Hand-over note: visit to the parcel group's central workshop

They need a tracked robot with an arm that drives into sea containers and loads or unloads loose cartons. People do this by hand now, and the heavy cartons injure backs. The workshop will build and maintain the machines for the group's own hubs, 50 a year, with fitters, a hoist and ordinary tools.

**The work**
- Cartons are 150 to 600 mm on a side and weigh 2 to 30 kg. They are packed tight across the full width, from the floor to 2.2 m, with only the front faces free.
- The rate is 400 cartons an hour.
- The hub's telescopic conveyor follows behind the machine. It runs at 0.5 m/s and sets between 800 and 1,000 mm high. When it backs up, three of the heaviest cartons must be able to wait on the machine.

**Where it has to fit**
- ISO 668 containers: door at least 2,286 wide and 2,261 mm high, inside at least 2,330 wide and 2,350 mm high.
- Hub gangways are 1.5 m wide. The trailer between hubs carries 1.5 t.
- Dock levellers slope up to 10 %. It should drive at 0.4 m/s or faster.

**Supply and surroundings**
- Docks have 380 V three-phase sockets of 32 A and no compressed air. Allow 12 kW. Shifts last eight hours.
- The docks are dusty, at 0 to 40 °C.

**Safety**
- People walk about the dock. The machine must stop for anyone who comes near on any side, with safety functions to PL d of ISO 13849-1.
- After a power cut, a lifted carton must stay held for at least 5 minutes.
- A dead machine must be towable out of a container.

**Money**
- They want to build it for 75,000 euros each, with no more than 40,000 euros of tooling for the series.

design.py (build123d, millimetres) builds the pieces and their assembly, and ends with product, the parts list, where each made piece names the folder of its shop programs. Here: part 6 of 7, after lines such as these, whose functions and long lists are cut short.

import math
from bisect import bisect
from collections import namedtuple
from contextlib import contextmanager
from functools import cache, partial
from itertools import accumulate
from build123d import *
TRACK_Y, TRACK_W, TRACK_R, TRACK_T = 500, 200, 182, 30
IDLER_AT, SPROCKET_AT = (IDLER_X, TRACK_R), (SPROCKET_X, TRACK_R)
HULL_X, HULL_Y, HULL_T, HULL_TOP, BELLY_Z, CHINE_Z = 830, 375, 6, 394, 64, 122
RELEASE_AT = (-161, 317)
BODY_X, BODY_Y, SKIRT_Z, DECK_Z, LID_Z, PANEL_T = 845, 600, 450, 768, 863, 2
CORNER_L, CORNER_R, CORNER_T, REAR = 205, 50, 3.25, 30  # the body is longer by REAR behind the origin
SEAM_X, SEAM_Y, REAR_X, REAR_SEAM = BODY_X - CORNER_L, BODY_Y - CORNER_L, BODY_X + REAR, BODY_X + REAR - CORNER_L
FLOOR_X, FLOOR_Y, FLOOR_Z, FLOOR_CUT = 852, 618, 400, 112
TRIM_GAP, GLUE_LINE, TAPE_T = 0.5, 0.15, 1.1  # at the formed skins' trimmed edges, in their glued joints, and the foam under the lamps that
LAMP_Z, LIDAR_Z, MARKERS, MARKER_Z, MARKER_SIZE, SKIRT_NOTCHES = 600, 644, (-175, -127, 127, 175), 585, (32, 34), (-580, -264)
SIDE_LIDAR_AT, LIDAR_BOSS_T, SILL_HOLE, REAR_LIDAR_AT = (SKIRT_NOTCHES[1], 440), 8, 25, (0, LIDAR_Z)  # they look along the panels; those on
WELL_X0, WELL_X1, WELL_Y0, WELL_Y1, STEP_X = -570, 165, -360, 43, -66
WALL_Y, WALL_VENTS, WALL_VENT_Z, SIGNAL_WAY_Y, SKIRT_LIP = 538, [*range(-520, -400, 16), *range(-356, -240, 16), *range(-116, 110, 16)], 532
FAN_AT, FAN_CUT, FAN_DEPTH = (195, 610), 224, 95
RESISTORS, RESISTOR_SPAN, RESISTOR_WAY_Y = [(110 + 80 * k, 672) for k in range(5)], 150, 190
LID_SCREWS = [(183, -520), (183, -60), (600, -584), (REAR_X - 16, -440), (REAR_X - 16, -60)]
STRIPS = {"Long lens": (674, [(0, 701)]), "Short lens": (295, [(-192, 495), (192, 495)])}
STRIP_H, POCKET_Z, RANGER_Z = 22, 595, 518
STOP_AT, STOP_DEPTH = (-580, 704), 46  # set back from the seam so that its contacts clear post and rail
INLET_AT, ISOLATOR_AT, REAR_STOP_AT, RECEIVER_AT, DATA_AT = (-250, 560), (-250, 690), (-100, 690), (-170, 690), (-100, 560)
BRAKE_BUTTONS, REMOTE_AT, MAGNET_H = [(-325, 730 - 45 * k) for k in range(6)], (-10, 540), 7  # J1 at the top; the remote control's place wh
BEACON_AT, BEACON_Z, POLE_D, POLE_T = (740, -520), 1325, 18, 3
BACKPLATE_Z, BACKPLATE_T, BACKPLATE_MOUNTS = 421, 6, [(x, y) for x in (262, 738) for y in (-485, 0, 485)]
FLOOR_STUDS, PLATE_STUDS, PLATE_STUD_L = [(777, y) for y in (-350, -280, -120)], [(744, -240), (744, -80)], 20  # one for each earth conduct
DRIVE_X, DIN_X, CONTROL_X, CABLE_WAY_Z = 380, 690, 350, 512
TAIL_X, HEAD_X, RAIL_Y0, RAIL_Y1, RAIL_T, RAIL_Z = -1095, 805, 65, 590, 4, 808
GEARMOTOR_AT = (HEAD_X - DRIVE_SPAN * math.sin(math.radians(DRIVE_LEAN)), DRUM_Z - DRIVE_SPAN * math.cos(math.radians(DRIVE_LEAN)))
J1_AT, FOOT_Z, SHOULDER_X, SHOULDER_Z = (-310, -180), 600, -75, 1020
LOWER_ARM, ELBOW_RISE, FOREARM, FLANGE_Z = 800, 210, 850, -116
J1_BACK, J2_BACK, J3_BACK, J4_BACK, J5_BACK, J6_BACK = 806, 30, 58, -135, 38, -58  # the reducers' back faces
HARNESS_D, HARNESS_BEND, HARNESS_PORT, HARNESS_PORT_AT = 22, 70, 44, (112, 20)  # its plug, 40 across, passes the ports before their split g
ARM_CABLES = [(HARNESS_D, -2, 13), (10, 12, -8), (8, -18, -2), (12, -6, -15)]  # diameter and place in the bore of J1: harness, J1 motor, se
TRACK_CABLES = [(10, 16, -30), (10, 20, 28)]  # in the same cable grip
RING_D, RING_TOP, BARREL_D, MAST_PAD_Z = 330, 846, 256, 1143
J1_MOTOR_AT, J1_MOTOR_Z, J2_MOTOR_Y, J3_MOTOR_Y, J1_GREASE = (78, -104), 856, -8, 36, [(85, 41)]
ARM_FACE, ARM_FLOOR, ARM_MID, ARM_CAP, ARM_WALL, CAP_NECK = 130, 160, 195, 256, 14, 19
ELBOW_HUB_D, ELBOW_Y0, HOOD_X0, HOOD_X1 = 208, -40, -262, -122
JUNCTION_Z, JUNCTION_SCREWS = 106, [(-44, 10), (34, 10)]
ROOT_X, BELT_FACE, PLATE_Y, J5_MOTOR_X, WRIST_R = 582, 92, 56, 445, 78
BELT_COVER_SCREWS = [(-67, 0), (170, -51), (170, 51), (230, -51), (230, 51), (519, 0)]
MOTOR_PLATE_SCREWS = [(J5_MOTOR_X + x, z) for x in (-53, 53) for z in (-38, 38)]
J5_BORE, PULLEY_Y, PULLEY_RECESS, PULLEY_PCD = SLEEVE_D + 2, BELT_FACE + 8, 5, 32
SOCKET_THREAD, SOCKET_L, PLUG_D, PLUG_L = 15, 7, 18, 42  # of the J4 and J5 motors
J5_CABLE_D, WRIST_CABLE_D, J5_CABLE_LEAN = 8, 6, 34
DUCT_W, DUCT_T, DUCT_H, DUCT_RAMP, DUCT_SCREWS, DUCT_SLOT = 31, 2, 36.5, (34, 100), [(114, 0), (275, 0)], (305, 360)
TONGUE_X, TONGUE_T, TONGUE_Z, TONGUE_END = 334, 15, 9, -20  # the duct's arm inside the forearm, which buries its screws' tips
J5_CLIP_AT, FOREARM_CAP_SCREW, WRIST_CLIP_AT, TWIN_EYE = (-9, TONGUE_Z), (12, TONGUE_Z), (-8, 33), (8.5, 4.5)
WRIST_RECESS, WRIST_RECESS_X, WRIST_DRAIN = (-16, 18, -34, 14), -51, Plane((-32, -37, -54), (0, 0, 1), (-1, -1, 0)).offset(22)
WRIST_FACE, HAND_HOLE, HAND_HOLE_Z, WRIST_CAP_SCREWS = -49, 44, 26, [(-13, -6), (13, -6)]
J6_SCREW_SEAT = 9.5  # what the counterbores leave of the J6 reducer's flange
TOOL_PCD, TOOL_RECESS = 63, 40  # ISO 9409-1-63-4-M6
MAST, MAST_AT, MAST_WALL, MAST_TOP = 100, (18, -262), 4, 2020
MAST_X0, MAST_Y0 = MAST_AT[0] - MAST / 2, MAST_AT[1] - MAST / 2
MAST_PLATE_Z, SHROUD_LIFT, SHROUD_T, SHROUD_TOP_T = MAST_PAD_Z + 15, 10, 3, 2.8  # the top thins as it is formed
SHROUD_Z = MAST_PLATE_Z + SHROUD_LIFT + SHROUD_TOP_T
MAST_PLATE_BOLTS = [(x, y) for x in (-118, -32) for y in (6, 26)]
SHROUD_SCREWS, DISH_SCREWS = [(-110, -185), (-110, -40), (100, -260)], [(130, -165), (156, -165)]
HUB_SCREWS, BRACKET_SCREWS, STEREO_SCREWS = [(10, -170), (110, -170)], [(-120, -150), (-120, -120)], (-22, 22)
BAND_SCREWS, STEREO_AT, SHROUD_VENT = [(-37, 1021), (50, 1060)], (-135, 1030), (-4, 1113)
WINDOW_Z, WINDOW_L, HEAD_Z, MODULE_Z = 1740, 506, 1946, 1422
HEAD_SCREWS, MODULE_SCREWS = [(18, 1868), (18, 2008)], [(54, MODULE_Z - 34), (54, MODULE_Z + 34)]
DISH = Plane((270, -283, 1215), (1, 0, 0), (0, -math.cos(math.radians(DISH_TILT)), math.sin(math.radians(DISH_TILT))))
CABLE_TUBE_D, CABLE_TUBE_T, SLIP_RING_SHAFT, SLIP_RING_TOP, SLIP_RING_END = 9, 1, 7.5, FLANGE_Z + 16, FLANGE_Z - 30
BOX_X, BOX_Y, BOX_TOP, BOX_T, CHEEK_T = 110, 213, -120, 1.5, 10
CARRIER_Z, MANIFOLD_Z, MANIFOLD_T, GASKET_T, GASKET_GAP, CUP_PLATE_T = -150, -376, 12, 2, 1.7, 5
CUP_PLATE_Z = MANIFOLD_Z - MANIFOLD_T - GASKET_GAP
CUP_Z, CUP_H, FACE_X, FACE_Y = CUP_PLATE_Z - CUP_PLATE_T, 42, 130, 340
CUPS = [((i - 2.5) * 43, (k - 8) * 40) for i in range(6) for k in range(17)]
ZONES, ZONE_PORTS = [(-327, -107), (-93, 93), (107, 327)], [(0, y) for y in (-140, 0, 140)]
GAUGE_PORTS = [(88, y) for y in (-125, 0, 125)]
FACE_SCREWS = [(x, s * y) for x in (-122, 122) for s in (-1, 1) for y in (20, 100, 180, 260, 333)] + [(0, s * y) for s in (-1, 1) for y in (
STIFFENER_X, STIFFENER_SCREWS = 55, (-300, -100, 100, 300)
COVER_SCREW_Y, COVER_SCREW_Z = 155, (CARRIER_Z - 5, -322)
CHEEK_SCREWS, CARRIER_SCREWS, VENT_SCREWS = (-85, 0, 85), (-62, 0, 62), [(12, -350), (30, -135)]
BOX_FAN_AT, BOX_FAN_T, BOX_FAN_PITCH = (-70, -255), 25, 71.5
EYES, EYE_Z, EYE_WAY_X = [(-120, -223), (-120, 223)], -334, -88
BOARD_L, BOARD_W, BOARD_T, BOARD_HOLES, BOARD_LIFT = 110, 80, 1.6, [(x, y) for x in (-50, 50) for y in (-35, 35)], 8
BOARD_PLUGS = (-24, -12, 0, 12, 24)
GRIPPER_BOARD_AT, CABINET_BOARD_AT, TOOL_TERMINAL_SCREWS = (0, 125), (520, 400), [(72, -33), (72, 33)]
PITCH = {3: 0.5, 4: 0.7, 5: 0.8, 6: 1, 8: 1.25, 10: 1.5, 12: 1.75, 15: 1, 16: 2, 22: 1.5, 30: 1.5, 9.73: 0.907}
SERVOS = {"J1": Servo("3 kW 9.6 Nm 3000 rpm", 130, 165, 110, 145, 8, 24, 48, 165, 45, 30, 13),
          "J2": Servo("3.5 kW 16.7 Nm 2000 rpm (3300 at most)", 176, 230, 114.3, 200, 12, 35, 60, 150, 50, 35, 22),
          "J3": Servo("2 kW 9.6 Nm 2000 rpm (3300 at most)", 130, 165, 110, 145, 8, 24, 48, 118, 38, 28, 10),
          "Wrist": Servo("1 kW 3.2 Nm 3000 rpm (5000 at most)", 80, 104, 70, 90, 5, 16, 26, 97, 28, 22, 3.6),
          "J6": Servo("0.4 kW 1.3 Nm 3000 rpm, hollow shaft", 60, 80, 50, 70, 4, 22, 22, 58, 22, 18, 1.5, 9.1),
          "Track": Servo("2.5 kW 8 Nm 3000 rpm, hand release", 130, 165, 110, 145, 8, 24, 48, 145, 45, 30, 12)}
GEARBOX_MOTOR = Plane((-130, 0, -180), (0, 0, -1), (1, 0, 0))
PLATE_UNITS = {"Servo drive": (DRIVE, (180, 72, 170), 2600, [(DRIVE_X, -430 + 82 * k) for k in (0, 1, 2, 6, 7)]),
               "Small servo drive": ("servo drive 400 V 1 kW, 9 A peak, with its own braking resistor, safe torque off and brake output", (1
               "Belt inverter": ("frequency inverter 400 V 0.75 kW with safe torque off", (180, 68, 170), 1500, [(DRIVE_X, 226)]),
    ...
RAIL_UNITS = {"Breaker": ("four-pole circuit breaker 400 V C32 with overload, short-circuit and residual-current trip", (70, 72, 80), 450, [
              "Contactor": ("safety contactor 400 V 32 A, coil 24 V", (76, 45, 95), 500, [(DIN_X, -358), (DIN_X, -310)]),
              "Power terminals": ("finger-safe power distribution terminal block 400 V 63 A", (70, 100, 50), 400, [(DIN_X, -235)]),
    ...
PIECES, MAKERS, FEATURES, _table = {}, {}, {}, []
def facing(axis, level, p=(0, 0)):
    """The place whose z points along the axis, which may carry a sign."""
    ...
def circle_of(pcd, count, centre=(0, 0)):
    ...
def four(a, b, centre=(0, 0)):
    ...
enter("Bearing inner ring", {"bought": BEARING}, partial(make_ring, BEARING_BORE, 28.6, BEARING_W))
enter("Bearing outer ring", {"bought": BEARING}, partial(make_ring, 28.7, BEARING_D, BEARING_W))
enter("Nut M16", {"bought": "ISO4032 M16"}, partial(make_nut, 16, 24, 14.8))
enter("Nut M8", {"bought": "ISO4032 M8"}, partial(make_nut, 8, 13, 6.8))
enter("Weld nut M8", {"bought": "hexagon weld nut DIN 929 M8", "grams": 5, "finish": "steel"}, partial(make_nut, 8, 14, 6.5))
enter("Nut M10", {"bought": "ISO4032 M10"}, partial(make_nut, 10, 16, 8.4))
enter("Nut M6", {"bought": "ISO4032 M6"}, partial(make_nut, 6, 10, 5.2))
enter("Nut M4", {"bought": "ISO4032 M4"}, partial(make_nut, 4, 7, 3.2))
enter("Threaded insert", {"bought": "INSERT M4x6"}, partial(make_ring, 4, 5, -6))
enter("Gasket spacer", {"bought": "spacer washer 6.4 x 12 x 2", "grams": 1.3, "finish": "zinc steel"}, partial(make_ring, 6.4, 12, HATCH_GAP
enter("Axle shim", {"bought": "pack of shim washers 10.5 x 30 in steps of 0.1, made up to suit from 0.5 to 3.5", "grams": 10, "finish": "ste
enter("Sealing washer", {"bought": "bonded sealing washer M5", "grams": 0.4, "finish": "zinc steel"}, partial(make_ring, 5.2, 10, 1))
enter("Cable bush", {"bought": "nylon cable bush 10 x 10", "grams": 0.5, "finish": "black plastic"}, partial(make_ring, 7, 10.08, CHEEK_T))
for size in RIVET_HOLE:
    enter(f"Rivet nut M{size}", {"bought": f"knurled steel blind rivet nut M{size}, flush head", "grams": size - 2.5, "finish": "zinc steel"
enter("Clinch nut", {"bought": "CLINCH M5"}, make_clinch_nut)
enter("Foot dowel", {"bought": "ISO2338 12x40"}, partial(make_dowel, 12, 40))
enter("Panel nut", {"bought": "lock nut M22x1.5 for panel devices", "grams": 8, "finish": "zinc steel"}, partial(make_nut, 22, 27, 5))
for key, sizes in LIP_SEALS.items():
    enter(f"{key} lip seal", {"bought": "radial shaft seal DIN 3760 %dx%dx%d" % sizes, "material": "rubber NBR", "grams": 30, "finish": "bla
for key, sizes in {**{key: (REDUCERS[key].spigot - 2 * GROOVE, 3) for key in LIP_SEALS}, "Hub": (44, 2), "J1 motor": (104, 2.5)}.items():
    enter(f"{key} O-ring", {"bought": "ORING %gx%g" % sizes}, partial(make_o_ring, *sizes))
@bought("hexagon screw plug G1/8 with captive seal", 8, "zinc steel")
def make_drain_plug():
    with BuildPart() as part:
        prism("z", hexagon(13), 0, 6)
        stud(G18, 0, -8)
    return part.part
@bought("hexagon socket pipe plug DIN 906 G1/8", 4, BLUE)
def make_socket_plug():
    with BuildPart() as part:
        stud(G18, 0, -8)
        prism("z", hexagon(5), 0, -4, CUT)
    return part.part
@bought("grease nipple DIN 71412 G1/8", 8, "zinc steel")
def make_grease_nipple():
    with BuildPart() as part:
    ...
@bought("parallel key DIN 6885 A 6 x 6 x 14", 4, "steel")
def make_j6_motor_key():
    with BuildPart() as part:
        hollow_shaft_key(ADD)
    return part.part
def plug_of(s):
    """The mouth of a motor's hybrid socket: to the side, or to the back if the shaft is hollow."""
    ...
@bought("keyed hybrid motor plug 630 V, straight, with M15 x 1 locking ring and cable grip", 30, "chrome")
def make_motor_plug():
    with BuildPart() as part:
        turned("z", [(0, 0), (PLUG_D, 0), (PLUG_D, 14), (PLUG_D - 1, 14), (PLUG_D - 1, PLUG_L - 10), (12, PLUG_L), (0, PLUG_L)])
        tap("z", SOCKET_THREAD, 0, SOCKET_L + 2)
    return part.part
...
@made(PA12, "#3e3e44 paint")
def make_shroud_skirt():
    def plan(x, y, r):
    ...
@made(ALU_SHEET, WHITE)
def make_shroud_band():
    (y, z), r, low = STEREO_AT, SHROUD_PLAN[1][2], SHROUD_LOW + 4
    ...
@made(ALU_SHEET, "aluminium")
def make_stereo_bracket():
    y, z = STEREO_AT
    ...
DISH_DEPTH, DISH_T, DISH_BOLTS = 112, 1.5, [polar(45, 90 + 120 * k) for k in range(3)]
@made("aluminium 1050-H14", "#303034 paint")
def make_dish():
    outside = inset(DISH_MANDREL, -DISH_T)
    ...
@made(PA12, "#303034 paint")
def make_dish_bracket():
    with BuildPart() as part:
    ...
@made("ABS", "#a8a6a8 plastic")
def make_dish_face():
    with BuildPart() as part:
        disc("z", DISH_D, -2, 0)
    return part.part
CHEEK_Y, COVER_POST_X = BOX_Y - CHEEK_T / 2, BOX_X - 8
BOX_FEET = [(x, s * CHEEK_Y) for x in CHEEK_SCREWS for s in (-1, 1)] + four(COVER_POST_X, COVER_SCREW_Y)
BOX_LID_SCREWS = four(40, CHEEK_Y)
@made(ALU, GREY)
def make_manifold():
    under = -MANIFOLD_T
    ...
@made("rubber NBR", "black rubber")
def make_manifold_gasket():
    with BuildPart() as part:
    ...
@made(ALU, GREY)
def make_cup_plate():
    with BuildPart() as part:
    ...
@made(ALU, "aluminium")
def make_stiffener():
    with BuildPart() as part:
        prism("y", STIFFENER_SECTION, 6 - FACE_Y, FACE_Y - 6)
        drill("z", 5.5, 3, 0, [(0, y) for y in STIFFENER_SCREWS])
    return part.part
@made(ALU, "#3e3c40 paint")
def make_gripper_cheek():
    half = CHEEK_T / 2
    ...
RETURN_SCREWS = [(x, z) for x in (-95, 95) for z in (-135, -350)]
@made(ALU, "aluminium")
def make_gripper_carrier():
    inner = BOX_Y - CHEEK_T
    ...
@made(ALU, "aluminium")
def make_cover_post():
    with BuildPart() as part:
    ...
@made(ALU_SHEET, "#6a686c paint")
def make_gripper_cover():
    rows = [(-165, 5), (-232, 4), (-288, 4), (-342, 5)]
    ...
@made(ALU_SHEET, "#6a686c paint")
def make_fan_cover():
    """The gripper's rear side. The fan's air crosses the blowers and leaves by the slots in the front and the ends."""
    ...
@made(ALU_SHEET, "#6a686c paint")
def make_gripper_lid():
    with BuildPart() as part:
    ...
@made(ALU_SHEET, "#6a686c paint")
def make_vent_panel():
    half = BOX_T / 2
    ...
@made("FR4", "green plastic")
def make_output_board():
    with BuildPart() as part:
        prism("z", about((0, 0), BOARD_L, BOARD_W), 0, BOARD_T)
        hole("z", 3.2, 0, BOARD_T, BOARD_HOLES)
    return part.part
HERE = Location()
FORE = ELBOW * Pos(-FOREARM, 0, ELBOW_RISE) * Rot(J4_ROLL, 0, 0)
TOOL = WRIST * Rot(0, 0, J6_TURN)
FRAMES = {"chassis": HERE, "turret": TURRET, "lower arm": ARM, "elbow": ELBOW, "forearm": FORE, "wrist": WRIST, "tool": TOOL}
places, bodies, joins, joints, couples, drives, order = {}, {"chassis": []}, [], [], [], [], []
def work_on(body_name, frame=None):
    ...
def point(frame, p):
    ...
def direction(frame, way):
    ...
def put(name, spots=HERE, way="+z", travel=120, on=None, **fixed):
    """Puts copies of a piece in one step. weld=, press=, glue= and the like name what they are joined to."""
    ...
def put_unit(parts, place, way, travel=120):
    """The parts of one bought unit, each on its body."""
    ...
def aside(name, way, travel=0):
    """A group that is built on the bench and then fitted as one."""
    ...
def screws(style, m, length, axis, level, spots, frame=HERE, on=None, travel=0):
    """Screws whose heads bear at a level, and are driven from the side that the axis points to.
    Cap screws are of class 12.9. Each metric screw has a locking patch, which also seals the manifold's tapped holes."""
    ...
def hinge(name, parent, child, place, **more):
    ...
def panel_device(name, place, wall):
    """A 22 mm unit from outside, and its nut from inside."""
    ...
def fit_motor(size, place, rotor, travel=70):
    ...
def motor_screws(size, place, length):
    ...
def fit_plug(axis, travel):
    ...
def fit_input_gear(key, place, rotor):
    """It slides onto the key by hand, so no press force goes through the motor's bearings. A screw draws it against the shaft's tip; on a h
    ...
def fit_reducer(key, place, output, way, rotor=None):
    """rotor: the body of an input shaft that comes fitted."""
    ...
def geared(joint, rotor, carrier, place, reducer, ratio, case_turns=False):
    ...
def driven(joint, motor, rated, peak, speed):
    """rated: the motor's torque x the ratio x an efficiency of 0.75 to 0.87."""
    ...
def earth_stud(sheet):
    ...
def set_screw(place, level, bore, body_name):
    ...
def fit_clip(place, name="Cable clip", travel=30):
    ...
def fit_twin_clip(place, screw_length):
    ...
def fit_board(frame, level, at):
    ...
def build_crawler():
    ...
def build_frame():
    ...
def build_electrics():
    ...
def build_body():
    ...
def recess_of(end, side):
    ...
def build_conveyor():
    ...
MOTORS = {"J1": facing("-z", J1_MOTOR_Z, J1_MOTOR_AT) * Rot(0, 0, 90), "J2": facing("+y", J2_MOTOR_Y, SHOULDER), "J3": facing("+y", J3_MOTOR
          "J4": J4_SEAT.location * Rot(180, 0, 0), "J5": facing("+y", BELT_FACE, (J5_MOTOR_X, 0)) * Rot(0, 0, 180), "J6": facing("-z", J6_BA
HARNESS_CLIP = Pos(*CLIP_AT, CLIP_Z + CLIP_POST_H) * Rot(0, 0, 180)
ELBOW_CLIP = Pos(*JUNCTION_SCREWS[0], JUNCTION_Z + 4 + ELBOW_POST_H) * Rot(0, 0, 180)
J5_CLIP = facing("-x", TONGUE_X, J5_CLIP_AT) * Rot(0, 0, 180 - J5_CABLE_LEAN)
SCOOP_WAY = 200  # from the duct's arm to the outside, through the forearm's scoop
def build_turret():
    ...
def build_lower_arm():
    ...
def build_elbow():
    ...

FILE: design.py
def build_wrist():
    work_on("forearm")
    with aside("J5 motor", "+y", 150):
        motor5 = fit_motor("Wrist", MOTORS["J5"], "J5 rotor")
        put("J5 motor plate", Pos(J5_MOTOR_X, BELT_FACE, 0), "+y")
        motor_screws("Wrist", MOTORS["J5"], 14)
    screws("Cap", 6, 16, "+y", BELT_FACE + 6, MOTOR_PLATE_SCREWS)
    fit_plug("J5", SCOOP_WAY)
    put("Gauge cover", way="-y")
    screws("Button", 4, 10, "-y", PLATE_Y, GAUGE_COVER_SCREWS)
    work_on("wrist")
    with aside("wrist", "-y", 120):
        put("Wrist body")
        with aside("J6 drive", "-z", 150):
            reducer6 = fit_reducer("J6", MOTORS["J6"], "tool", "-z")
            with aside("J6 motor", "+z", 70):
                motor6 = fit_motor("J6", MOTORS["J6"], "J6 rotor")
                put("J6 motor key", MOTORS["J6"], "-y", 40, on="J6 rotor", press=motor6[1])
                reducer6.append(fit_input_gear("J6", MOTORS["J6"], "J6 rotor"))
            motor_screws("J6", MOTORS["J6"], 12)
            tube = put("Cable tube", travel=160, glue=motor6[3])
        screws("Cap", 4, 20, "-z", J6_SEAT - J6_SCREW_SEAT, circle_of(R6.pcd, R6.count))
        with aside("J5 gear unit", "+y", 60):
            reducer5 = fit_reducer("J5", facing("+y", J5_BACK), "forearm", "+y", "J5 input")
            put("J5 sleeve", facing("+y", J5_BACK), "-y", 90, glue=reducer5[0])
            fit_twin_clip(facing("-y", J5_BACK, WRIST_CLIP_AT), 6)
        screws("Cap", 5, 20, "+y", J5_SEAT + R5.thick, circle_of(R5.pcd, R5.count))
    places["J5 reducer output"][0] = places["J5 reducer input"][0] = FORE * facing("+y", J5_BACK)
    places["J6 reducer output"][0] = TOOL * facing("-z", J6_BACK)
    work_on("forearm")
    screws("Cap", 6, 20, "+y", BELT_FACE, circle_of(R5.out_pcd, 8))
    place = MOTORS["J5"] * Pos(0, 0, PULLEY_Y - BELT_FACE)
    pulleys = [put("J5 motor pulley", place, "+y", 40, on="J5 rotor"), put("J5 input pulley", facing("+y", PULLEY_Y), "+y", 40, on="J5 input")]
    set_screw(place, WRIST_PULLEY.width / 2, SERVOS["Wrist"].shaft, "J5 rotor")
    screws("Cap", 4, 16, "+y", PULLEY_Y + WRIST_PULLEY.width - PULLEY_RECESS, PULLEY_SCREWS, on="J5 input")
    belt = put("J5 belt", Pos(0, PULLEY_Y + WRIST_PULLEY.width / 2, 0), None)
    put("Cable duct", way="+y", travel=150)
    screws("Button", 4, 10, "+y", BELT_FACE + DUCT_T, DUCT_SCREWS[:1])
    fit_twin_clip(facing("+y", BELT_FACE + DUCT_T, DUCT_SCREWS[1]) * Rot(0, 0, 90), 12)
    fit_clip(J5_CLIP, "Motor cable clip", SCOOP_WAY)
    put("Forearm cap", way=[direction(FORE, move) for move in ((-40, 0, 0), (-14, -14, 0), (-84, 0, 0), (0, -120, 0))])
    screws("Tapping", 4.2, 16, "-x", TONGUE_X - 3, [FOREARM_CAP_SCREW], travel=SCOOP_WAY)
    put("Wrist cover", way="+y")
    put("Forearm cover", way="+y")
    screws("Cap", 4, 16, "+y", BELT_FACE + 8, BELT_COVER_SCREWS)
    hinge("J5", "forearm", "wrist", facing("+y", J5_SEAT + 6), range=RANGES["J5"])
    geared("J5", "J5 input", "forearm", facing("+y", J5_SEAT + 6), reducer5, 121, case_turns=True)
    hinge("J5 rotor", "forearm", "J5 rotor", MOTORS["J5"])
    couples.append({"follows": "J5 rotor", "drive": "J5 input", "between": pulleys, "belt": belt})
    # Held level, a 30 kg carton 600 deep asks 279 Nm of J5 (2.3 of the motor's 3.2 Nm), 365 Nm when lifted at 0.3 g, and 190 Nm as the mean of a pick and its return.
    # It tilts the bearings of J6 with 240 Nm, and with 385 Nm in a stop at the peak torque of J5.
    driven("J5", motor5, 280, 450, 230)
    work_on("wrist")
    hinge("J6", "wrist", "tool", Pos(0, 0, J6_SEAT), range=RANGES["J6"])
    geared("J6", "J6 rotor", "wrist", Pos(0, 0, J6_BACK), reducer6, -50)
    driven("J6", motor6, 48, 145, 320)
    work_on("tool")
    put("Tool flange", Pos(0, 0, FLANGE_Z), "-z")
    screws("Cap", 5, 16, "-z", FLANGE_Z + 6, circle_of(R6.out_pcd, 8))
    with aside("slip ring", "-z", 60):
        put_unit([("Slip ring housing", None), ("Slip ring shaft", "wrist")], HERE, "-z")
        put("Slip ring O-ring", Pos(0, 0, SLIP_RING_DRIVE), travel=10, on="wrist", press=["Slip ring shaft-1", tube])
    put("Coupling head", Pos(0, 0, FLANGE_Z), "-z")
    screws("Cap", 6, 16, "-z", FLANGE_Z - 7, circle_of(TOOL_PCD, 4))
    work_on("wrist")
    put("Socket plug", WRIST_DRAIN.offset(-4).location, WRIST_DRAIN, 20)
    put("Wrist cap", way="-y", travel=20)
    screws("Button", 4, 12, "-y", WRIST_FACE - 4, WRIST_CAP_SCREWS)


def build_mast():
    work_on("turret")
    with aside("mast", "+z", 150):
        mast = put("Mast", weld=put("Mast foot"))
        put("Mast plate", way="-z")
        screws("Hex", 8, 25, "-z", MAST_PAD_Z, MAST_BOLTS)
        put("Sensor hub", facing("-z", MAST_PAD_Z, (60, HUB_SCREWS[0][1])), "-z")
        screws("Cap", 5, 12, "-z", MAST_PAD_Z - 4, HUB_SCREWS)
        put("Stereo bracket", way="-z")
        screws("Cap", 5, 12, "-z", MAST_PAD_Z - 3, BRACKET_SCREWS)
        put("Stereo camera", Pos(STEREO_X, *STEREO_AT), "-x")
        screws("Button", 4, 10, "+x", STEREO_X + 3, [(STEREO_AT[0] + v, STEREO_AT[1]) for v in STEREO_SCREWS])
    screws("Button", 8, 30, "+z", MAST_PLATE_Z, MAST_PLATE_BOLTS)
    with aside("shroud", "+z", 1100):
        top = put("Shroud")
        put("Shroud wall", way="-z", glue=top)
        put("Shroud spacer", [Pos(*p, MAST_PLATE_Z) for p in SHROUD_SCREWS + DISH_SCREWS], "-z", glue=top)
        put("Shroud band", way=Plane((0, 0, 0), z_dir=(-1, -1, 0)))
        screws("Button", 4, 8, "-y", SHROUD_Y - BAND_T, BAND_SCREWS)
        put("Nut M4", [facing("+y", SHROUD_Y + SHROUD_T, p) for p in BAND_SCREWS], "+y", 20)
    screws("Button", 5, 25, "+z", SHROUD_Z, SHROUD_SCREWS)
    put("Shroud skirt", way=[[0, 0, -18], [-100, -100, 0]])
    for axis, level, spots in SKIRT_SCREWS:
        screws("Tapping", 4.2, 16, "-" + axis, level, spots)
    put("Depth camera", Pos(MAST_X0 + MAST_WALL, MAST_AT[1], WINDOW_Z), travel=600)
    screws("Button", 4, 10, "-x", MAST_X0, DEPTH_SCREWS)
    put("Grommet", [facing("-y", MAST_Y0, p) for p in MAST_PORTS], "-y", 20, snap=mast)
    put("Mast cap")
    screws("Tapping", 4.2, 16, "+x", MAST_X0 + MAST, CAP_SCREW)
    with aside("camera head", "-y", 60):
        put("Camera head")
        panel_device("Side camera", facing("-y", CAMERA_Y, (MAST_AT[0], HEAD_Z)), 3)
    with aside("camera module", "-y", 120):
        put("Camera module")
        panel_device("Fill light", LIGHT_FACE.location, 3)
        panel_device("Side camera", facing("-y", CAMERA_Y, (MAST_AT[0] + 6, MODULE_Z)), 3)
    screws("Cap", 4, 10, "-y", MAST_Y0 - 4, HEAD_SCREWS + MODULE_SCREWS)
    put("Mast gusset", travel=60)
    screws("Cap", 4, 10, "+y", MAST_Y0 + MAST + 4, GUSSET_SCREW, travel=110)
    put("Dish bracket")
    screws("Cap", 5, 35, "+z", SHROUD_Z + 10, DISH_SCREWS)
    dish = put("Dish", DISH.location, DISH)
    screws("Tapping", 4.2, 16, DISH, DISH_T - DISH_DEPTH, DISH_BOLTS)
    put("Aerial", DISH.offset(DISH_T - DISH_DEPTH).location, DISH, 140, glue=dish)
    put("Dish face", DISH.location, DISH, 40, glue=dish)


def build_gripper():
    work_on("tool")
    top = Pos(0, 0, MANIFOLD_Z)
    with aside("gripper", "-z", 80):
        put("Manifold", top)
        put("Stiffener", [top * Pos(s * STIFFENER_X, 0, 0) for s in (-1, 1)])
        screws("Button", 5, 10, "+z", MANIFOLD_Z + 3, [(s * STIFFENER_X, y) for s in (-1, 1) for y in STIFFENER_SCREWS])
        put("Zone valve", [top * Pos(*p) for p in ZONE_PORTS])
        screws("Cap", 5, 12, "+z", MANIFOLD_Z + 6, [(x, y) for x, _ in VALVE_SCREWS for _, y in ZONE_PORTS])
        put("Relief valve", [facing("-x", -VALVE_W / 2, (y, MANIFOLD_Z + VALVE_PORT_Z)) for _, y in ZONE_PORTS], "-x", 20)
        put("Vacuum sensor", [top * Pos(*p) for p in GAUGE_PORTS])
        put("Blower", [top * Pos(*p, VALVE_H) for p in ZONE_PORTS])
        put("Carton sensor", [top * Pos(*p) for p in EYES])
        screws("Cap", 4, 10, "+z", MANIFOLD_Z + 4, [(x + 18, y) for x, y in EYES])
        cheeks = put("Gripper cheek", [Pos(0, s * CHEEK_Y, 0) for s in (-1, 1)])
        for cheek, s, out in zip(cheeks, (-1, 1), ("-y", "+y")):
            put("Cable bush", facing(out, s * (BOX_Y - CHEEK_T), (EYE_WAY_X, EYE_Z)), out, 12, press=cheek)
        put("Cover post", [top * Pos(*p) for p in four(COVER_POST_X, COVER_SCREW_Y)])
        put("Sealing washer", [facing("-z", MANIFOLD_Z - 6, p) for p in BOX_FEET], "-z")
        screws("Cap", 5, 16, "-z", MANIFOLD_Z - 7, BOX_FEET)
        put("Manifold gasket", Pos(0, 0, CUP_PLATE_Z), "-z")
        put("Cup plate", Pos(0, 0, CUP_PLATE_Z), "-z")
        screws("Button", 5, 16, "-z", CUP_Z, FACE_SCREWS)
        put("Suction cup", [Pos(*p, CUP_Z) for p in CUPS], "-z", 20)
        with aside("gripper carrier", "+z", 80):
            put("Gripper carrier", Pos(0, 0, CARRIER_Z))
            put("Coupling socket", Pos(0, 0, FLANGE_Z))
            screws("Cap", 6, 20, "-z", CARRIER_Z - 10, circle_of(TOOL_PCD + 9, 4))
            fit_board(HERE, CARRIER_Z, GRIPPER_BOARD_AT)
            put("Tool terminals", facing("-z", CARRIER_Z - 10, (TOOL_TERMINAL_SCREWS[0][0], 0)) * Rot(0, 0, 90), "-z")
            screws("Cap", 5, 12, "-z", CARRIER_Z - 14, TOOL_TERMINAL_SCREWS)
        for s, out in ((-1, "-y"), (1, "+y")):
            screws("Button", 5, 20, out, s * BOX_Y, [(x, CARRIER_Z - 5) for x in CARRIER_SCREWS])
            put("Vent panel", Pos(0, s * (BOX_Y + BOX_T / 2), 0), out, 10)
            screws("Button", 4, 10, out, s * (BOX_Y + BOX_T), VENT_SCREWS)
        put("Gripper lid", Pos(0, 0, BOX_TOP))
        screws("Button", 4, 8, "+z", BOX_TOP + BOX_T, BOX_LID_SCREWS)
    screws("Cap", 8, 70, "-x", -32, [(15, FLANGE_Z - 22)])
    put("Gripper cover", way="-x", travel=60)
    with aside("fan cover", "+x", 60):
        fan_screws = four(*BOX_FAN_HOLES[0], BOX_FAN_AT)
        put("Fan cover", Rot(0, 0, 180))
        put("Gripper fan", facing("-x", BOX_X, BOX_FAN_AT), "-x", 40)
        screws("Button", 4, 30, "+x", BOX_X + BOX_T, fan_screws)
        put("Nut M4", [facing("-x", BOX_X - BOX_FAN_T, p) for p in fan_screws], "-x", 10)
    for s, sign in ((-1, "-"), (1, "+")):
        screws("Button", 4, 8, sign + "x", s * (BOX_X + BOX_T), [(y, z) for y in (-COVER_SCREW_Y, COVER_SCREW_Y) for z in COVER_SCREW_Z])
        screws("Button", 4, 10, sign + "y", s * (BOX_Y + BOX_T), RETURN_SCREWS)


def build_lid():
    with aside("lid", [[0, 0, 7], [0, -3, 0], [0, 0, 100]]):
        lid = put("Lid")
        earth_stud(lid)
        put("Beacon doubler", way="-z", weld=lid)
        foot = put("Beacon foot", Pos(*BEACON_AT, LID_Z))
        screws("Cap", 5, 16, "+z", LID_Z + 6, BEACON_SCREWS)
        put("Beacon", Pos(*BEACON_AT, BEACON_Z), glue=put("Beacon pole", Pos(*BEACON_AT, LID_Z + 50), glue=foot))
    screws("Button", 5, 10, "+z", LID_Z, LID_SCREWS)


def build_all():
    for stage in (build_crawler, build_frame, build_electrics, build_body, build_turret, build_conveyor, build_lower_arm, build_mast, build_elbow, build_wrist, build_gripper, build_lid):
        work_on("chassis")
        stage()


# ================================================================ Cables
MAINS_D, FEED_D, BRANCH_D = 14, 10, 8  # four cores of 6, 2.5 and 1.5 mm2, for 32, 16 and 10 A
EARTH_D = 6.5  # one core of 10 mm2
AXIS_DRIVES = [(name, k) for name in ("Servo drive", "Small servo drive") for k in range(3)] + [("Servo drive", 3), ("Servo drive", 4)]  # J1 to J6, and the tracks


def cable(d, *legs):
    """A cable along corners, which are rounded. Each leg is a link's name and corners in that link's frame."""
    corners = [(link, (FRAMES[link] * Pos(*p)).position) for link, *points in legs for p in points]
    runs = [b[1] - a[1] for a, b in zip(corners, corners[1:])]
    ways = [run.normalized() for run in runs]
    want = [0, *(min(4.5 * d, HARNESS_BEND) * math.tan(math.radians(u.get_angle(v)) / 2) for u, v in zip(ways, ways[1:])), 0]
    room = [min(1, (run.length - 1) / (a + b + 1e-9)) for run, a, b in zip(runs, want, want[1:])]
    through = [(*corners[0], ways[0])]
    for k, (link, p) in enumerate(corners[1:-1]):
        back = want[k + 1] * min(room[k:k + 2])
        through += [(link, p - ways[k] * back, ways[k]), (link, p + ways[k + 1] * back, ways[k + 1])][:1 + (back > 0.5)]
    through.append((*corners[-1], ways[-1]))
    return {"d": d, "finish": "black rubber", "through": [[link, [round(v, 2) for v in p], [round(v, 4) for v in way]] for link, p, way in through]}


def terminal(name, row, k=0, along=0):
    """The top of a cabinet unit's terminal row: -1 the front one, 0 the middle, 1 the rear."""
    if name in RAIL_UNITS:
        _, size, _, spots = RAIL_UNITS[name]
        return spots[k][0] + 24 * row, spots[k][1] + along, BACKPLATE_Z + size[2]
    _, size, _, spots = PLATE_UNITS[name]
    return spots[k][0] + row * size[0] / 3, spots[k][1] + along, BACKPLATE_Z + size[2]


def over(p, z):
    return p[0], p[1], z


def jumper(d, a, b, level):
    return cable(d, ("chassis", a, over(a, level), over(b, level), b))


def board_plug(at, level, side, k):
    """The mouth of a plug on the output board: the outputs lie on side -1; supply, bus and sensors on side 1."""
    return at[0] + side * BOARD_L / 2, at[1] + BOARD_PLUGS[k], level + BOARD_LIFT + BOARD_T + 2


def lead(d, start, level, *corners):
    """A cable that rises from a terminal to a level, and goes on from there."""
    return cable(d, ("chassis", start, over(start, level), *corners))


def through_grip(x, y):
    """Down the drives' front, and through a bore of the cable grip in the well's wall."""
    return [(250 - x, J1_AT[1] + y, z - x) for z in (690, CABLE_WAY_Z)]

def power_wiring():
    back, (inlet_y, inlet_z), (switch_y, switch_z) = REAR_X - 50, INLET_AT, ISOLATOR_AT
    yield cable(MAINS_D, ("chassis", (back, *INLET_AT), (back - 58, *INLET_AT), (back - 58, switch_y, switch_z - 7), (back, switch_y, switch_z - 7)))
    yield lead(EARTH_D, (*FLOOR_STUDS[0], FLOOR_Z + STUD_L), 470, (FLOOR_STUDS[0][0], inlet_y, inlet_z - 16), (back, inlet_y, inlet_z - 16))
    yield lead(MAINS_D, terminal("Breaker", 1), switch_z + 7, (DIN_X + 24, switch_y, switch_z + 7), (back, switch_y, switch_z + 7))
    yield jumper(MAINS_D, terminal("Breaker", -1), terminal("Mains filter", 1, along=-30), 665)
    yield jumper(MAINS_D, terminal("Mains filter", -1), terminal("Contactor", -1), 640)
    yield jumper(MAINS_D, terminal("Contactor", 1, along=-12), terminal("Contactor", -1, 1, 12), 580)
    yield jumper(MAINS_D, terminal("Contactor", 1, 1, -12), terminal("Power terminals", 1), 580)
    for on_floor, on_plate in zip(FLOOR_STUDS[1:], PLATE_STUDS):
        yield jumper(EARTH_D, (*on_floor, FLOOR_Z + STUD_L), (*on_plate, BACKPLATE_Z - BACKPLATE_T + PLATE_STUD_L), 470)
    yield jumper(FEED_D, terminal("Mains filter", 0, along=40), terminal("Branch breaker", -1, 1), 575)
    yield jumper(FEED_D, terminal("Power terminals", 1, along=30), terminal("Branch breaker", 1), 600)
    for name in ("Control supply", "Blower supply"):
        yield jumper(BRANCH_D, terminal("Branch breaker", 1, 1, 10 if name[0] == "C" else -10), terminal(name, 1), 585 if name[0] == "C" else 600)
    for k in range(5):
        yield jumper(FEED_D, terminal("Power terminals", -1, along=36 - 18 * k), terminal("Drive breaker", 1, k), 552 + 11 * k)
        start, end = terminal("Drive breaker", -1, k, -14), terminal("Servo drive", 1, k, -14)
        yield lead(FEED_D, start, 560, (625, start[1], 615), (625, start[1], 700), over(end, 700), end)
    for k, (y, z) in enumerate(RESISTORS):
        lane, front = RESISTOR_WAY_Y + 15 * (k - 2), WELL_X1 - 80
        yield lead(FEED_D, terminal("Servo drive", 1, k, 16), 660, (250, lane, 660), (250, lane, CABLE_WAY_Z), (front, lane, CABLE_WAY_Z), (front, y, z - 50), (WELL_X1 - 30, y, z - 50))
    for n, (name, k) in enumerate([*(("Small servo drive", k) for k in range(3)), ("Belt inverter", 0)]):
        start, end = terminal("Branch breaker", -1, along=10 * n - 15), terminal(name, 1, k)
        yield lead(BRANCH_D, start, 545, (610, start[1], 600), (610, start[1], 680), over(end, 680), end)
    for n in range(6):
        yield jumper(9, terminal("Servo drive" if n < 3 else "Small servo drive", -1, n % 3), terminal("Arm connector", 0, along=20 * n - 50), 715)
    for k, (side, (d, x, y)) in enumerate(zip((-1, 1), TRACK_CABLES)):
        way, drop = through_grip(x, y), 100 - 20 * k
        plug = point(facing("+y" if side > 0 else "-y", side * (HULL_Y - HULL_T), SPROCKET_AT) * GEARBOX_MOTOR.location, plug_of(SERVOS["Track"]))
        yield lead(d, terminal("Servo drive", -1, 3 + k), way[0][2], *way, (drop, *way[1][1:]), (drop, way[1][1], 370), (drop, side * 70, TRACK_R), (plug[0], side * 70, TRACK_R), plug)
    drive, box = terminal("Belt inverter", -1), (GEARMOTOR_AT[0] + 55, RAIL_Y0 + 160, GEARMOTOR_AT[1])
    yield lead(BRANCH_D, drive, box[2], (620, 335, box[2]), (box[0], 335, box[2]), box)
    for sheet, frame, _ in STRAPS.values():
        a, b = facing(*sheet), facing(*frame)
        yield cable(4, ("chassis", *(point(stud_place, (0, 0, STUD_L + out)) for stud_place, out in ((a, 0), (a, 24), (b, 24), (b, 0)))))


def control_wiring():
    axes = [*AXIS_DRIVES, ("Belt inverter", 0)]
    for (a, i), (b, k) in zip(axes, axes[1:]):
        yield jumper(5, terminal(a, 0, i, 8), terminal(b, 0, k, -8), 620)
    yield jumper(5, terminal("Arm controller", -1, along=-60), terminal("Servo drive", 0, along=-8), 625)
    yield jumper(5, terminal("Safety controller", 1, along=-28), terminal("Belt inverter", 0, along=8), 620)
    yield jumper(5, terminal("Arm controller", 0), terminal("Vision computer", 0, along=-60), 605)
    yield jumper(6, terminal("Control supply", -1), terminal("Circuit protector", 1, along=-28), 600)
    yield jumper(6, terminal("Control supply", -1, along=20), terminal("Buffer unit", -1, along=-48), 625)
    fused = [terminal("Arm controller", 1, along=-15), terminal("Vision computer", 1, along=-15), terminal("Arm connector", 1, along=20), terminal("Servo drive", 0, 4, 20)]
    for n, load in enumerate(fused):
        yield jumper(5, terminal("Circuit protector", 1, along=8 * n - 16), load, 645)
    buffered = [terminal("Arm connector", 1, along=35), terminal("Brake relays", 0, along=-20), terminal("Safety controller", 1, along=26), terminal("PLC", 1, along=28)]
    for n, load in enumerate(buffered):
        yield jumper(5, terminal("Buffer unit", -1, along=20 * n - 20), load, 628)
    yield jumper(FEED_D, terminal("Blower supply", -1, along=30), terminal("Blower buffer", 1), 672)
    yield jumper(FEED_D, terminal("Blower buffer", 0), terminal("Arm connector", 1, along=-10), 672)
    yield jumper(5, terminal("Safety controller", 1, along=20), terminal("Brake relays", 0, along=20), 560)
    for n, (name, k) in enumerate(AXIS_DRIVES):
        yield jumper(5, terminal("Brake relays", -1, along=7 * n - 24.5), terminal(name, -1, k, 11), 684 - 6 * n)
    for n, (y, z) in enumerate(BRAKE_BUTTONS):
        lane, back = 570 - 5 * n, REAR_X - PANEL_DEVICES["Brake button"][4]
        yield lead(4, terminal("Brake relays", 1, along=9 * n - 22.5), 654, (lane, 250, 654), (lane, y, 654), (back - 36, y, z), (back, y, z))
    fan = (REAR_X - FAN_DEPTH + 20, FAN_AT[0] + 100, FAN_AT[1])
    yield lead(5, terminal("Circuit protector", 1, along=24), fan[2], (fan[0], fan[1] + 45, fan[2]), fan)
    yield jumper(4, terminal("PLC", 1, along=-28), terminal("Arm connector", 1, along=50), 585)
    yield jumper(5, terminal("PLC", 1, along=-20), terminal("Vision computer", -1, along=60), 655)
    for k in (0, 1):
        coil, plug = terminal("Contactor", 1, k, 14), board_plug(CABINET_BOARD_AT, BACKPLATE_Z, 1, k)
        yield lead(4, terminal("Safety controller", 1, along=6 * k - 22), 608, (630 - 5 * k, 250, 608), (630 - 5 * k, -240, 608), over(coil, 608), coil)
        yield lead(4, terminal("PLC", 1, along=8 * k - 10), 530, (610, plug[1], 530), (610, *plug[1:]), plug)
    yield lead(6, terminal("Vision computer", 1, along=80), 622, (790, DATA_AT[0], 622), (790, *DATA_AT), (REAR_X - 30, *DATA_AT))
    for n, ((y, z), depth) in enumerate(((REAR_STOP_AT, PANEL_T + STOP_DEPTH), (RECEIVER_AT, PANEL_DEVICES["Radio receiver"][4]))):
        yield lead(5, terminal("Safety controller", 1, along=6 * n - 10), z, (590 - 6 * n, 250, z), (590 - 6 * n, y, z), (REAR_X - depth, y, z))


def body_wiring():
    def lane_y(n):
        return SIGNAL_WAY_Y - 24 + 6 * n

    def forward(d, start, n, turn, *end):
        """Through the wall's signal way and over the pedestal's ribs, in lane n, as far as x = turn."""
        y = lane_y(n)
        return lead(d, start, 595, (260, y, 595), (260, y, lying), (turn, y, lying), *end)

    def lidar(end, side, rise):
        return [point(recess_of(end, side), (0, LIDAR_Z + rise, -depth)) for depth in (110, lidar_depth)]

    lidar_depth = PANEL_DEVICES["Lidar"][4]
    lying, inside, (stop_x, stop_z), contacts = CABLE_WAY_Z, PANEL_T + 8 - BODY_X, STOP_AT, BODY_Y - PANEL_T - STOP_DEPTH
    safe = [(stop_x, (stop_x, 480, lying), (stop_x, 480, stop_z), (stop_x, contacts, stop_z)),
            (-615, (-615, -480, lying), (stop_x, -contacts - 10, lying), (stop_x, -contacts - 10, stop_z - 20)),
            (-680, (-680, 0, lying), (-680, 0, POCKET_Z), (POCKET_X + 30, 0, POCKET_Z))]
    for k, side in enumerate((-1, 1)):
        safe.append((-650, (-650, side * 420, lying), (-650, side * 420, LIDAR_Z - 4), *lidar("Front", side, -4)))
        yield forward(5, terminal("PLC", -1, along=8 * k), 5 + k, -640, (-640, side * 420, lying), (-640, side * 420, LIDAR_Z + 4), *lidar("Front", side, 4))
        for start, rise in ((terminal("Safety controller", 1, along=2 + 6 * k), -4), (terminal("PLC", 1, along=12 + 8 * k), 4)):
            yield lead(5, start, LIDAR_Z + rise, *[(545, y, LIDAR_Z + rise) for y in (300, -440)] * (side < 0), (700, side * 470, LIDAR_Z + rise), *lidar("Rear", side, rise))
        x, y, z = point(SIDE_LIDARS[k], (0, 0, -lidar_depth))
        for n, (name, turn) in enumerate((("Safety controller", x - 4), ("PLC", x + 4))):
            lane = k + 2 * n - 4
            yield forward(5, terminal(name, -1, along=6 * k - 27), lane, turn, (turn, lane_y(lane), z), (turn, y, z))
    for start, z in ((terminal("Safety controller", 1, along=14), LIDAR_Z - 4), (terminal("PLC", 1, along=5), LIDAR_Z + 4)):
        yield lead(5, start, z, (535, 300, z), (535, -50, z), (760, -50, z), (800, REAR_LIDAR_AT[0], z), (REAR_X - lidar_depth, REAR_LIDAR_AT[0], z))
    for n, way in enumerate(safe):
        yield forward(5, terminal("Safety controller", -1, along=6 * n - 9), n, *way)
    yield forward(5, terminal("PLC", -1, along=16), 7, -730, (-730, 0, RANGER_Z), (16 - BODY_X, 0, RANGER_Z))
    key_y, key_z = RELEASE_AT
    yield forward(5, terminal("Safety controller", -1, along=24), 8, -700, (-700, key_y, lying), (-700, key_y, key_z), (HATCH_X + PANEL_DEVICES["Release switch"][4], key_y, key_z))
    corner_lights = [[point(recess_of("Front", side), (0, LAMP_Z, -CORNER_T - depth)) for depth in (40, 8)] for side in (-1, 1)]
    long_z, (short_y, short_z) = STRIPS["Long lens"][1][0][1], STRIPS["Short lens"][1][1]
    markers = [[point(CORNERS["Rear", side] * face.location, (0, 0, -depth)) for depth in (36, -GLUE_LINE - TAPE_T)] for side in (1, -1) for face in MARKER_FACES[::-1]]
    lanes = [[(260, y, 606), (260, y, lying), (-560, y, lying)] for y in (SIGNAL_WAY_Y + 36, SIGNAL_WAY_Y + 42)]
    loads = [[(440, 376, 745), (480, 300, 745), (480, -440, 745), (480, -440, 820), (*BEACON_AT, 820), (*BEACON_AT, BEACON_Z + 20)],
             [(440, 388, 606), *lanes[0], (-760, 300, lying + 20), (-760, 300, long_z), (inside, 300, long_z)],
             [(440, 400, 606), *lanes[1], (-700, 450, lying), (-700, 450, LAMP_Z), *corner_lights[1]], [(440, 412, 600), (640, 490, 600), (markers[0][0][0], 490, MARKER_Z), *markers[0]]]
    for k, load in enumerate(loads):
        x, y, z = board_plug(CABINET_BOARD_AT, BACKPLATE_Z, -1, k)
        yield cable(4, ("chassis", (x, y, z), (x - 25, y, z), *load))
    for side in (-1, 1):
        yield cable(4, ("chassis", (inside, side * short_y, long_z), (-790, side * short_y, long_z), (-790, side * short_y, short_z), (inside, side * short_y, short_z)))
    yield cable(4, ("chassis", (inside, -300, long_z), (-740, -300, long_z), (-740, -440, LAMP_Z), *corner_lights[0]))
    for lamp, following in zip(markers, markers[1:]):
        yield cable(3, ("chassis", *lamp[::-1], *[(750, p[1], MARKER_Z) for p in (lamp[0], following[0]) if lamp[0][1] * following[0][1] < 0], *following))


def arm_wiring():
    """Torsion cable for 360 degrees a metre each way. Between the grip in the well's wall and the turret it twists freely over 0.9 m.
    J4 and J5 have a clip on each side, and their cables are laid untwisted at mid range: 180 degrees of J4 spread over 0.53 m or more, 120 degrees of J5 over 0.38 m."""
    def from_cabinet(k, level, *beyond):
        """From the arm connector through the well's wall and the pedestal, up the bore of J1 to a level, and on."""
        d, x, y = ARM_CABLES[k]
        start, way = terminal("Arm connector", -1, along=24 * k - 54), through_grip(x, y)
        _, lane, z = way[1]
        return cable(d, ("chassis", start, over(start, way[0][2]), *way, (J1_AT[0] + x, lane, z), (J1_AT[0] + x, lane, FOOT_Z + 6)), ("turret", (x, y, level)), *beyond)

    def plug(axis, size, out=0):
        return point(MOTORS[axis], plug_of(SERVOS[size]) + Vector(out, 0, 0))

    hub_z, hub_y, (mast_x, mast_y) = MAST_PAD_Z - 20, HUB_SCREWS[0][1], MAST_AT
    # The harness's slack for J2 is a loop behind the shoulder, where no turn of J1 takes it over the belt
    clip, (port_x, port_z) = point(HARNESS_CLIP, (0, *CLIPS["Cable clip"].eye)), HARNESS_PORT_AT
    yield from_cabinet(0, clip[2], ("turret", (250, clip[1], clip[2]), (215, 70, 1135), (20, 60, 955), (155, 145, 850)),
                       ("lower arm", (port_x + 125, ARM_MID, port_z), (0, ARM_MID, port_z), (40, 205, 236), (58, 205, 480), (42, 205, 640), (0, 192, 700), (0, 192, LOWER_ARM)),
                       ("elbow", (0, 350, 0), (-100, 350, 128), (-130, 150, 128), (-5, 120, JUNCTION_Z + 20), (-5, 45, JUNCTION_Z + 20)))
    yield from_cabinet(1, 914, ("turret", (3, -70, 914), (3, -225, 914), (J1_MOTOR_AT[0], -210, 945), plug("J1", "J1", 52), plug("J1", "J1")))
    yield from_cabinet(2, 872, ("turret", (-28, -150, 872), (-20, -188, 900), (35, -186, 940), (35, -186, hub_z - 6)))
    yield from_cabinet(3, 892, ("turret", (-12, -225, 892), (55, -228, 935), plug("J2", "J2", 56), plug("J2", "J2")))
    yield jumper(6, terminal("Vision computer", -1, along=90), terminal("Arm connector", 1, along=-40), 604)
    ends = [[(4, mast_y, hub_z), (4, mast_y, WINDOW_Z - WINDOW_L / 2 - 20)], [(mast_x, mast_y + 12, hub_z), (mast_x, mast_y + 12, HEAD_Z), (mast_x, CAMERA_Y + 22, HEAD_Z)],
            [(mast_x + 6, mast_y, hub_z), (mast_x + 6, mast_y, MODULE_Z), (mast_x + 6, CAMERA_Y + 22, MODULE_Z)]]
    for n, end in enumerate(ends):
        yield cable(5, ("turret", *((26 + 10 * n, hub_y - out, hub_z) for out in (25, 40)), *end))
    yield cable(3, ("turret", (58, hub_y - 25, hub_z), (58, hub_y - 40, hub_z), (mast_x + 12, mast_y - 12, hub_z), (mast_x, mast_y - 12, MODULE_Z - 28), (mast_x, MAST_Y0 - 14, MODULE_Z - 28),
                    (-16, MAST_Y0 - 14, MODULE_Z), point(LIGHT_FACE.location, (0, 0, -14))))
    yield cable(5, ("turret", (18, hub_y, hub_z), (-30, hub_y, hub_z), (-145, -220, hub_z), (-145, -220, STEREO_AT[1]), (STEREO_X, -220, STEREO_AT[1])))
    yield cable(3, ("turret", (102, hub_y - 15, hub_z), (*DISH_CABLE, hub_z), (*DISH_CABLE, SHROUD_Z + 8), (245, DISH_CABLE[1], SHROUD_Z + 6),
                    *(point(DISH.location, (0, 0, z - DISH_DEPTH)) for z in (-16, DISH_T))))

    socket_z, lid_z = JUNCTION_Z + 20, JUNCTION_Z + 36
    yield cable(9, ("elbow", (12, -25, socket_z), (12, -70, socket_z), (100, -134, 76), plug("J3", "J3", 45), plug("J3", "J3")))
    yield cable(8, ("elbow", (-20, -25, socket_z), (-20, -70, socket_z), plug("J4", "Wrist", 85), plug("J4", "Wrist", PLUG_L - SOCKET_L)))

    (clip_x, clip_z), inner = WRIST_CLIP_AT, J5_BACK - TWIN_EYE[1]

    def through_j4(socket_at, y, z):
        """From the junction box's lid through a place in the elbow's clip, and along the bore of J4."""
        eye = Vector(point(ELBOW_CLIP, (0, *CLIPS["Bundle clip"].eye))) + (0, y, z)
        return "elbow", (*socket_at, lid_z), (*socket_at, eye.Z), (eye.X + 12, eye.Y, eye.Z), (HOOD_X1 + 30, eye.Y, eye.Z)

    def to_wrist(side):
        """Past the J5 motor, out into the duct and its clip, through the hollow J5 and into the wrist's clip."""
        apart, close, lane = side * TWIN_EYE[0], side * 3.2, 20 - 5 * side
        run, crest = BELT_FACE + DUCT_T + TWIN_EYE[1], DUCT_NOSE_Y + DUCT_T + 3.8
        return (("forearm", (ROOT_X, -4 * side, -6), (542, -4 * side, -6), (500, lane, -52), (385, lane, -52), (326, 36, apart - 14), (326, 66, apart), (326, run, apart),
                 (DUCT_RAMP[1] + 4, run, apart), (DUCT_RAMP[0] + 4, crest, close), (17, crest, close), (-4.5, crest, close), (-4.5, run, close)),
                ("wrist", *((2 + 3 * side, y, 1.1 * side - 4.9) for y in (62, inner)), (clip_x + apart, inner, clip_z - 11)))

    def past_tongue(along):
        return point(J5_CLIP, (-along, *CLIPS["Motor cable clip"].eye))

    tail, (turn, *beside) = plug("J5", "Wrist", PLUG_L - SOCKET_L), past_tongue(60)
    yield cable(J5_CABLE_D, through_j4((12, -5), 0, 3.5), ("forearm", (ROOT_X, -8, 2), (540, -8, 2), (510, *beside), (turn, *beside), past_tongue(-6), (turn, *tail[1:]), tail))
    socket = plug("J6", "J6")
    yield cable(WRIST_CABLE_D, through_j4((-2, -16), -3.1, -2.8), *to_wrist(1), ("wrist", (clip_x + TWIN_EYE[0], inner, 42), (10, inner, 65), over(socket, 62), socket))
    box_x, box_z = TOOL_TERMINAL_SCREWS[0][0], CARRIER_Z - 32
    yield cable(WRIST_CABLE_D, through_j4((-2, 6), 3.1, -2.8), *to_wrist(-1), ("wrist", (clip_x - TWIN_EYE[0], inner, 59), (0, 0, 59), (0, 0, 36), (0, 0, SLIP_RING_TOP)))
    yield cable(WRIST_CABLE_D, ("tool", (0, 0, SLIP_RING_END), (0, 0, box_z), (box_x - 15, 0, box_z)))


def gripper_wiring():
    box_x, box_z, side = TOOL_TERMINAL_SCREWS[0][0], CARRIER_Z - 32, MANIFOLD_Z + VALVE_H + BLOWER_H - 26
    for k in (0, 1):
        plug = board_plug(GRIPPER_BOARD_AT, CARRIER_Z, 1, k)
        yield cable(4, ("tool", (box_x + 10 * k - 2, 25, box_z), (80, plug[1], box_z), (80, *plug[1:]), plug))
    for k, ((_, y), gauge) in enumerate(zip(ZONE_PORTS, GAUGE_PORTS)):
        yield cable(5, ("tool", (box_x, y / 10, box_z - 8), *dict.fromkeys([(box_x, y / 10, side), (box_x, y, side)]), (38, y, side)))
        plug = board_plug(GRIPPER_BOARD_AT, CARRIER_Z, 1, k + 2)
        yield cable(4, ("tool", plug, (78, *plug[1:]), (78, plug[1], -235), (78, gauge[1], -295), (*gauge, -322), (*gauge, MANIFOLD_Z + 36)))
        plug = board_plug(GRIPPER_BOARD_AT, CARRIER_Z, -1, k)
        yield cable(4, ("tool", plug, (-78, *plug[1:]), (-78, plug[1], -200), (-78, y + 43, -290), (-78, y + 43, MANIFOLD_Z + VALVE_PORT_Z), (-14, y + 43, MANIFOLD_Z + VALVE_PORT_Z)))
    for k, (_, y) in enumerate(ZONE_PORTS[1:], 3):  # stand-by: one output for the middle blower, one for the outer two
        plug = board_plug(GRIPPER_BOARD_AT, CARRIER_Z, -1, k)
        yield cable(4, ("tool", plug, (-72, *plug[1:]), (-72, plug[1], -185), (-68, y, side), (-38, y, side)))
    yield cable(4, ("tool", *((x, ZONE_PORTS[k][1], side + 12) for x, k in ((-38, 2), (-58, 2), (-58, 0), (-38, 0)))))
    fan_x, (fan_y, fan_z) = BOX_X - BOX_FAN_T / 2, BOX_FAN_AT
    yield cable(3, ("tool", (box_x, -25, box_z), (box_x, -45, box_z), (fan_x, fan_y, box_z), (fan_x, fan_y, fan_z + 40)))
    for k, (x, y) in enumerate(EYES):
        end, inner = (0, GRIPPER_BOARD_AT[1] + math.copysign(BOARD_W / 2, y), board_plug(GRIPPER_BOARD_AT, CARRIER_Z, 1, 0)[2]), math.copysign(BOX_Y - 35, y)
        turn = end[1] + math.copysign(16, y)
        yield cable(3, ("tool", end, (0, turn, end[2]), *((EYE_WAY_X, *p) for p in ((min(turn, 168), end[2]), (min(turn, 168), -180), (inner, -300), (inner, EYE_Z), (y, EYE_Z))), (x + 8, y, EYE_Z)))

def copies(name):
    return [place * MAKERS[name]() for place in places[name]]


def listed(name):
    """A piece's entry; a bought unit that isn't a standard part names its threads, and so do the blocks that a jack screw runs in."""
    entry = PIECES[name]
    threads = [{"male": f.kind == "stud", "d": f.d, "pitch": PITCH[f.d], "from": list(f.start), "to": list(f.end)} for f in FEATURES[name] if f.kind in ("tap", "stud")]
    return {**entry, "threads": threads} if threads and ("grams" in entry or name in ("Yoke bridge", "Take up block")) else entry


if __name__ == "__main__":
    build_all()
    assembly = Compound(children=[
        *copies("Hull belly"),  # Hull belly
        *copies("Hull side left"),  # Hull side left
        *copies("Weld nut M8"),  # Weld nut M8
        *copies("Hull side right"),  # Hull side right
        *copies("Track reducer case"),  # Track reducer case
        *copies("Track reducer output"),  # Track reducer output
        *copies("Track reducer input"),  # Track reducer input
        *copies("Track motor stator"),  # Track motor stator
        *copies("Track motor rotor"),  # Track motor rotor
        *copies("Track motor brake"),  # Track motor brake
        *copies("Track motor encoder"),  # Track motor encoder
        *copies("Cap screw M8x25"),  # Cap screw M8x25
        *copies("Cap screw M10x20"),  # Cap screw M10x20
        *copies("Sprocket"),  # Sprocket
        *copies("Cap screw M12x40"),  # Cap screw M12x40
        *copies("Track beam"),  # Track beam
        *copies("Track plate"),  # Track plate
        *copies("Track boss"),  # Track boss
        *copies("Cover standoff"),  # Cover standoff
        *copies("Jack block"),  # Jack block
        *copies("Yoke bridge"),  # Yoke bridge
        *copies("Yoke leg"),  # Yoke leg
        *copies("Nut M16"),  # Nut M16
        *copies("Hex screw M16x150"),  # Hex screw M16x150
        *copies("Beam plug"),  # Beam plug
        *copies("Road roller"),  # Road roller
        *copies("Wheel axle"),  # Wheel axle
        *copies("Bearing inner ring"),  # Bearing inner ring
        *copies("Bearing outer ring"),  # Bearing outer ring
        *copies("Roller spacer"),  # Roller spacer
        *copies("Axle shim"),  # Axle shim
        *copies("Hex screw M10x25"),  # Hex screw M10x25
        *copies("Top roller"),  # Top roller
        *copies("Idler"),  # Idler
        *copies("Idler spacer"),  # Idler spacer
        *copies("Cap screw M16x50"),  # Cap screw M16x50
        *copies("Hull plug"),  # Hull plug
        *copies("Track"),  # Track
        *copies("Track cover"),  # Track cover
        *copies("Button screw M8x12"),  # Button screw M8x12
        *copies("Hatch gasket"),  # Hatch gasket
        *copies("Gasket spacer"),  # Gasket spacer
        *copies("Hatch"),  # Hatch
        *copies("Nose"),  # Nose
        *copies("Nose cheek"),  # Nose cheek
        *copies("Towing pin"),  # Towing pin
        *copies("Release switch"),  # Release switch
        *copies("Panel nut"),  # Panel nut
        *copies("Blanking plug"),  # Blanking plug
        *copies("Button screw M6x12"),  # Button screw M6x12
        *copies("Floor"),  # Floor
        *copies("Side sill"),  # Side sill
        *copies("End sill"),  # End sill
        *copies("Cross sill"),  # Cross sill
        *copies("Corner sill"),  # Corner sill
        *copies("Lead anchor"),  # Lead anchor
        *copies("Towing eye"),  # Towing eye
        *copies("Pedestal rib"),  # Pedestal rib
        *copies("Pedestal web"),  # Pedestal web
        *copies("Pedestal plate"),  # Pedestal plate
        *copies("Post"),  # Post
        *copies("Side rail"),  # Side rail
        *copies("Cross rail"),  # Cross rail
        *copies("Front rail"),  # Front rail
        *copies("Corner foot"),  # Corner foot
        *copies("Earth stud"),  # Earth stud
        *copies("Lidar boss"),  # Lidar boss
        *copies("Rivet nut M6"),  # Rivet nut M6
        *copies("Rivet nut M8"),  # Rivet nut M8
        *copies("Cap screw M8x20"),  # Cap screw M8x20
        *copies("Sill grommet"),  # Sill grommet
        *copies("Lidar"),  # Lidar
        *copies("Pedestal bush"),  # Pedestal bush
        *copies("Post plug"),  # Post plug
        *copies("Foot dowel"),  # Foot dowel
        *copies("Corner bumper"),  # Corner bumper
        *copies("Side bumper"),  # Side bumper
        *copies("Side bumper mirrored"),  # Side bumper mirrored
        *copies("End bumper"),  # End bumper
        *copies("Rubber mount"),  # Rubber mount
        *copies("Backplate"),  # Backplate
        *copies("Backplate earth stud"),  # Backplate earth stud
        *copies("Toothed washer"),  # Toothed washer
        *copies("Nut M6"),  # Nut M6
        *copies("Servo drive"),  # Servo drive
        *copies("Cap screw M5x10"),  # Cap screw M5x10
        *copies("Small servo drive"),  # Small servo drive
        *copies("Belt inverter"),  # Belt inverter
        *copies("Arm controller"),  # Arm controller
        *copies("Vision computer"),  # Vision computer
        *copies("Mains filter"),  # Mains filter
        *copies("Brake relays"),  # Brake relays
        *copies("Blower buffer"),  # Blower buffer
        *copies("Arm connector"),  # Arm connector
        *copies("Power rail"),  # Power rail
        *copies("Button screw M5x8"),  # Button screw M5x8
        *copies("Breaker"),  # Breaker
        *copies("Contactor"),  # Contactor
        *copies("Power terminals"),  # Power terminals
        *copies("Drive breaker"),  # Drive breaker
        *copies("Branch breaker"),  # Branch breaker
        *copies("Control supply"),  # Control supply
        *copies("Blower supply"),  # Blower supply
        *copies("Buffer unit"),  # Buffer unit
        *copies("Control rail"),  # Control rail
        *copies("Circuit protector"),  # Circuit protector
        *copies("Safety controller"),  # Safety controller
        *copies("PLC"),  # PLC
        *copies("Board spacer"),  # Board spacer
        *copies("Output board"),  # Output board
        *copies("Cap screw M3x6"),  # Cap screw M3x6
        *copies("Well liner"),  # Well liner
        *copies("Well wall"),  # Well wall
        *copies("Clinch nut"),  # Clinch nut
        *copies("Edge trim"),  # Edge trim
        *copies("Fan grille"),  # Fan grille
        *copies("Button screw M4x8"),  # Button screw M4x8
        *copies("Nut M4"),  # Nut M4
        *copies("Braking resistor"),  # Braking resistor
        *copies("Button screw M6x16"),  # Button screw M6x16
        *copies("Cable grip"),  # Cable grip
        *copies("Deck"),  # Deck
        *copies("Cabinet back"),  # Cabinet back
        *copies("Lid ledge"),  # Lid ledge
        *copies("Front panel"),  # Front panel
        *copies("Radar pocket"),  # Radar pocket
        *copies("Radar"),  # Radar
        *copies("Long light bar"),  # Long light bar
        *copies("Long lens"),  # Long lens
        *copies("Short light bar"),  # Short light bar
        *copies("Short lens"),  # Short lens
        *copies("Range sensor"),  # Range sensor
        *copies("Rear panel"),  # Rear panel
        *copies("Power inlet"),  # Power inlet
        *copies("Button screw M5x12"),  # Button screw M5x12
        *copies("Isolator"),  # Isolator
        *copies("Data socket"),  # Data socket
        *copies("Radio receiver"),  # Radio receiver
        *copies("Brake button"),  # Brake button
        *copies("Stop legend"),  # Stop legend
        *copies("Stop button"),  # Stop button
        *copies("Stop contacts"),  # Stop contacts
        *copies("Filter fan"),  # Filter fan
        *copies("Button screw M4x16"),  # Button screw M4x16
        *copies("Left panel"),  # Left panel
        *copies("Wall wing"),  # Wall wing
        *copies("Right panel"),  # Right panel
        *copies("Service cover"),  # Service cover
        *copies("Button screw M5x10"),  # Button screw M5x10
        *copies("Rear corner"),  # Rear corner
        *copies("Rear ledge"),  # Rear ledge
        *copies("Corner apron"),  # Corner apron
        *copies("Threaded insert"),  # Threaded insert
        *copies("Marker pad"),  # Marker pad
        *copies("Marker lamp"),  # Marker lamp
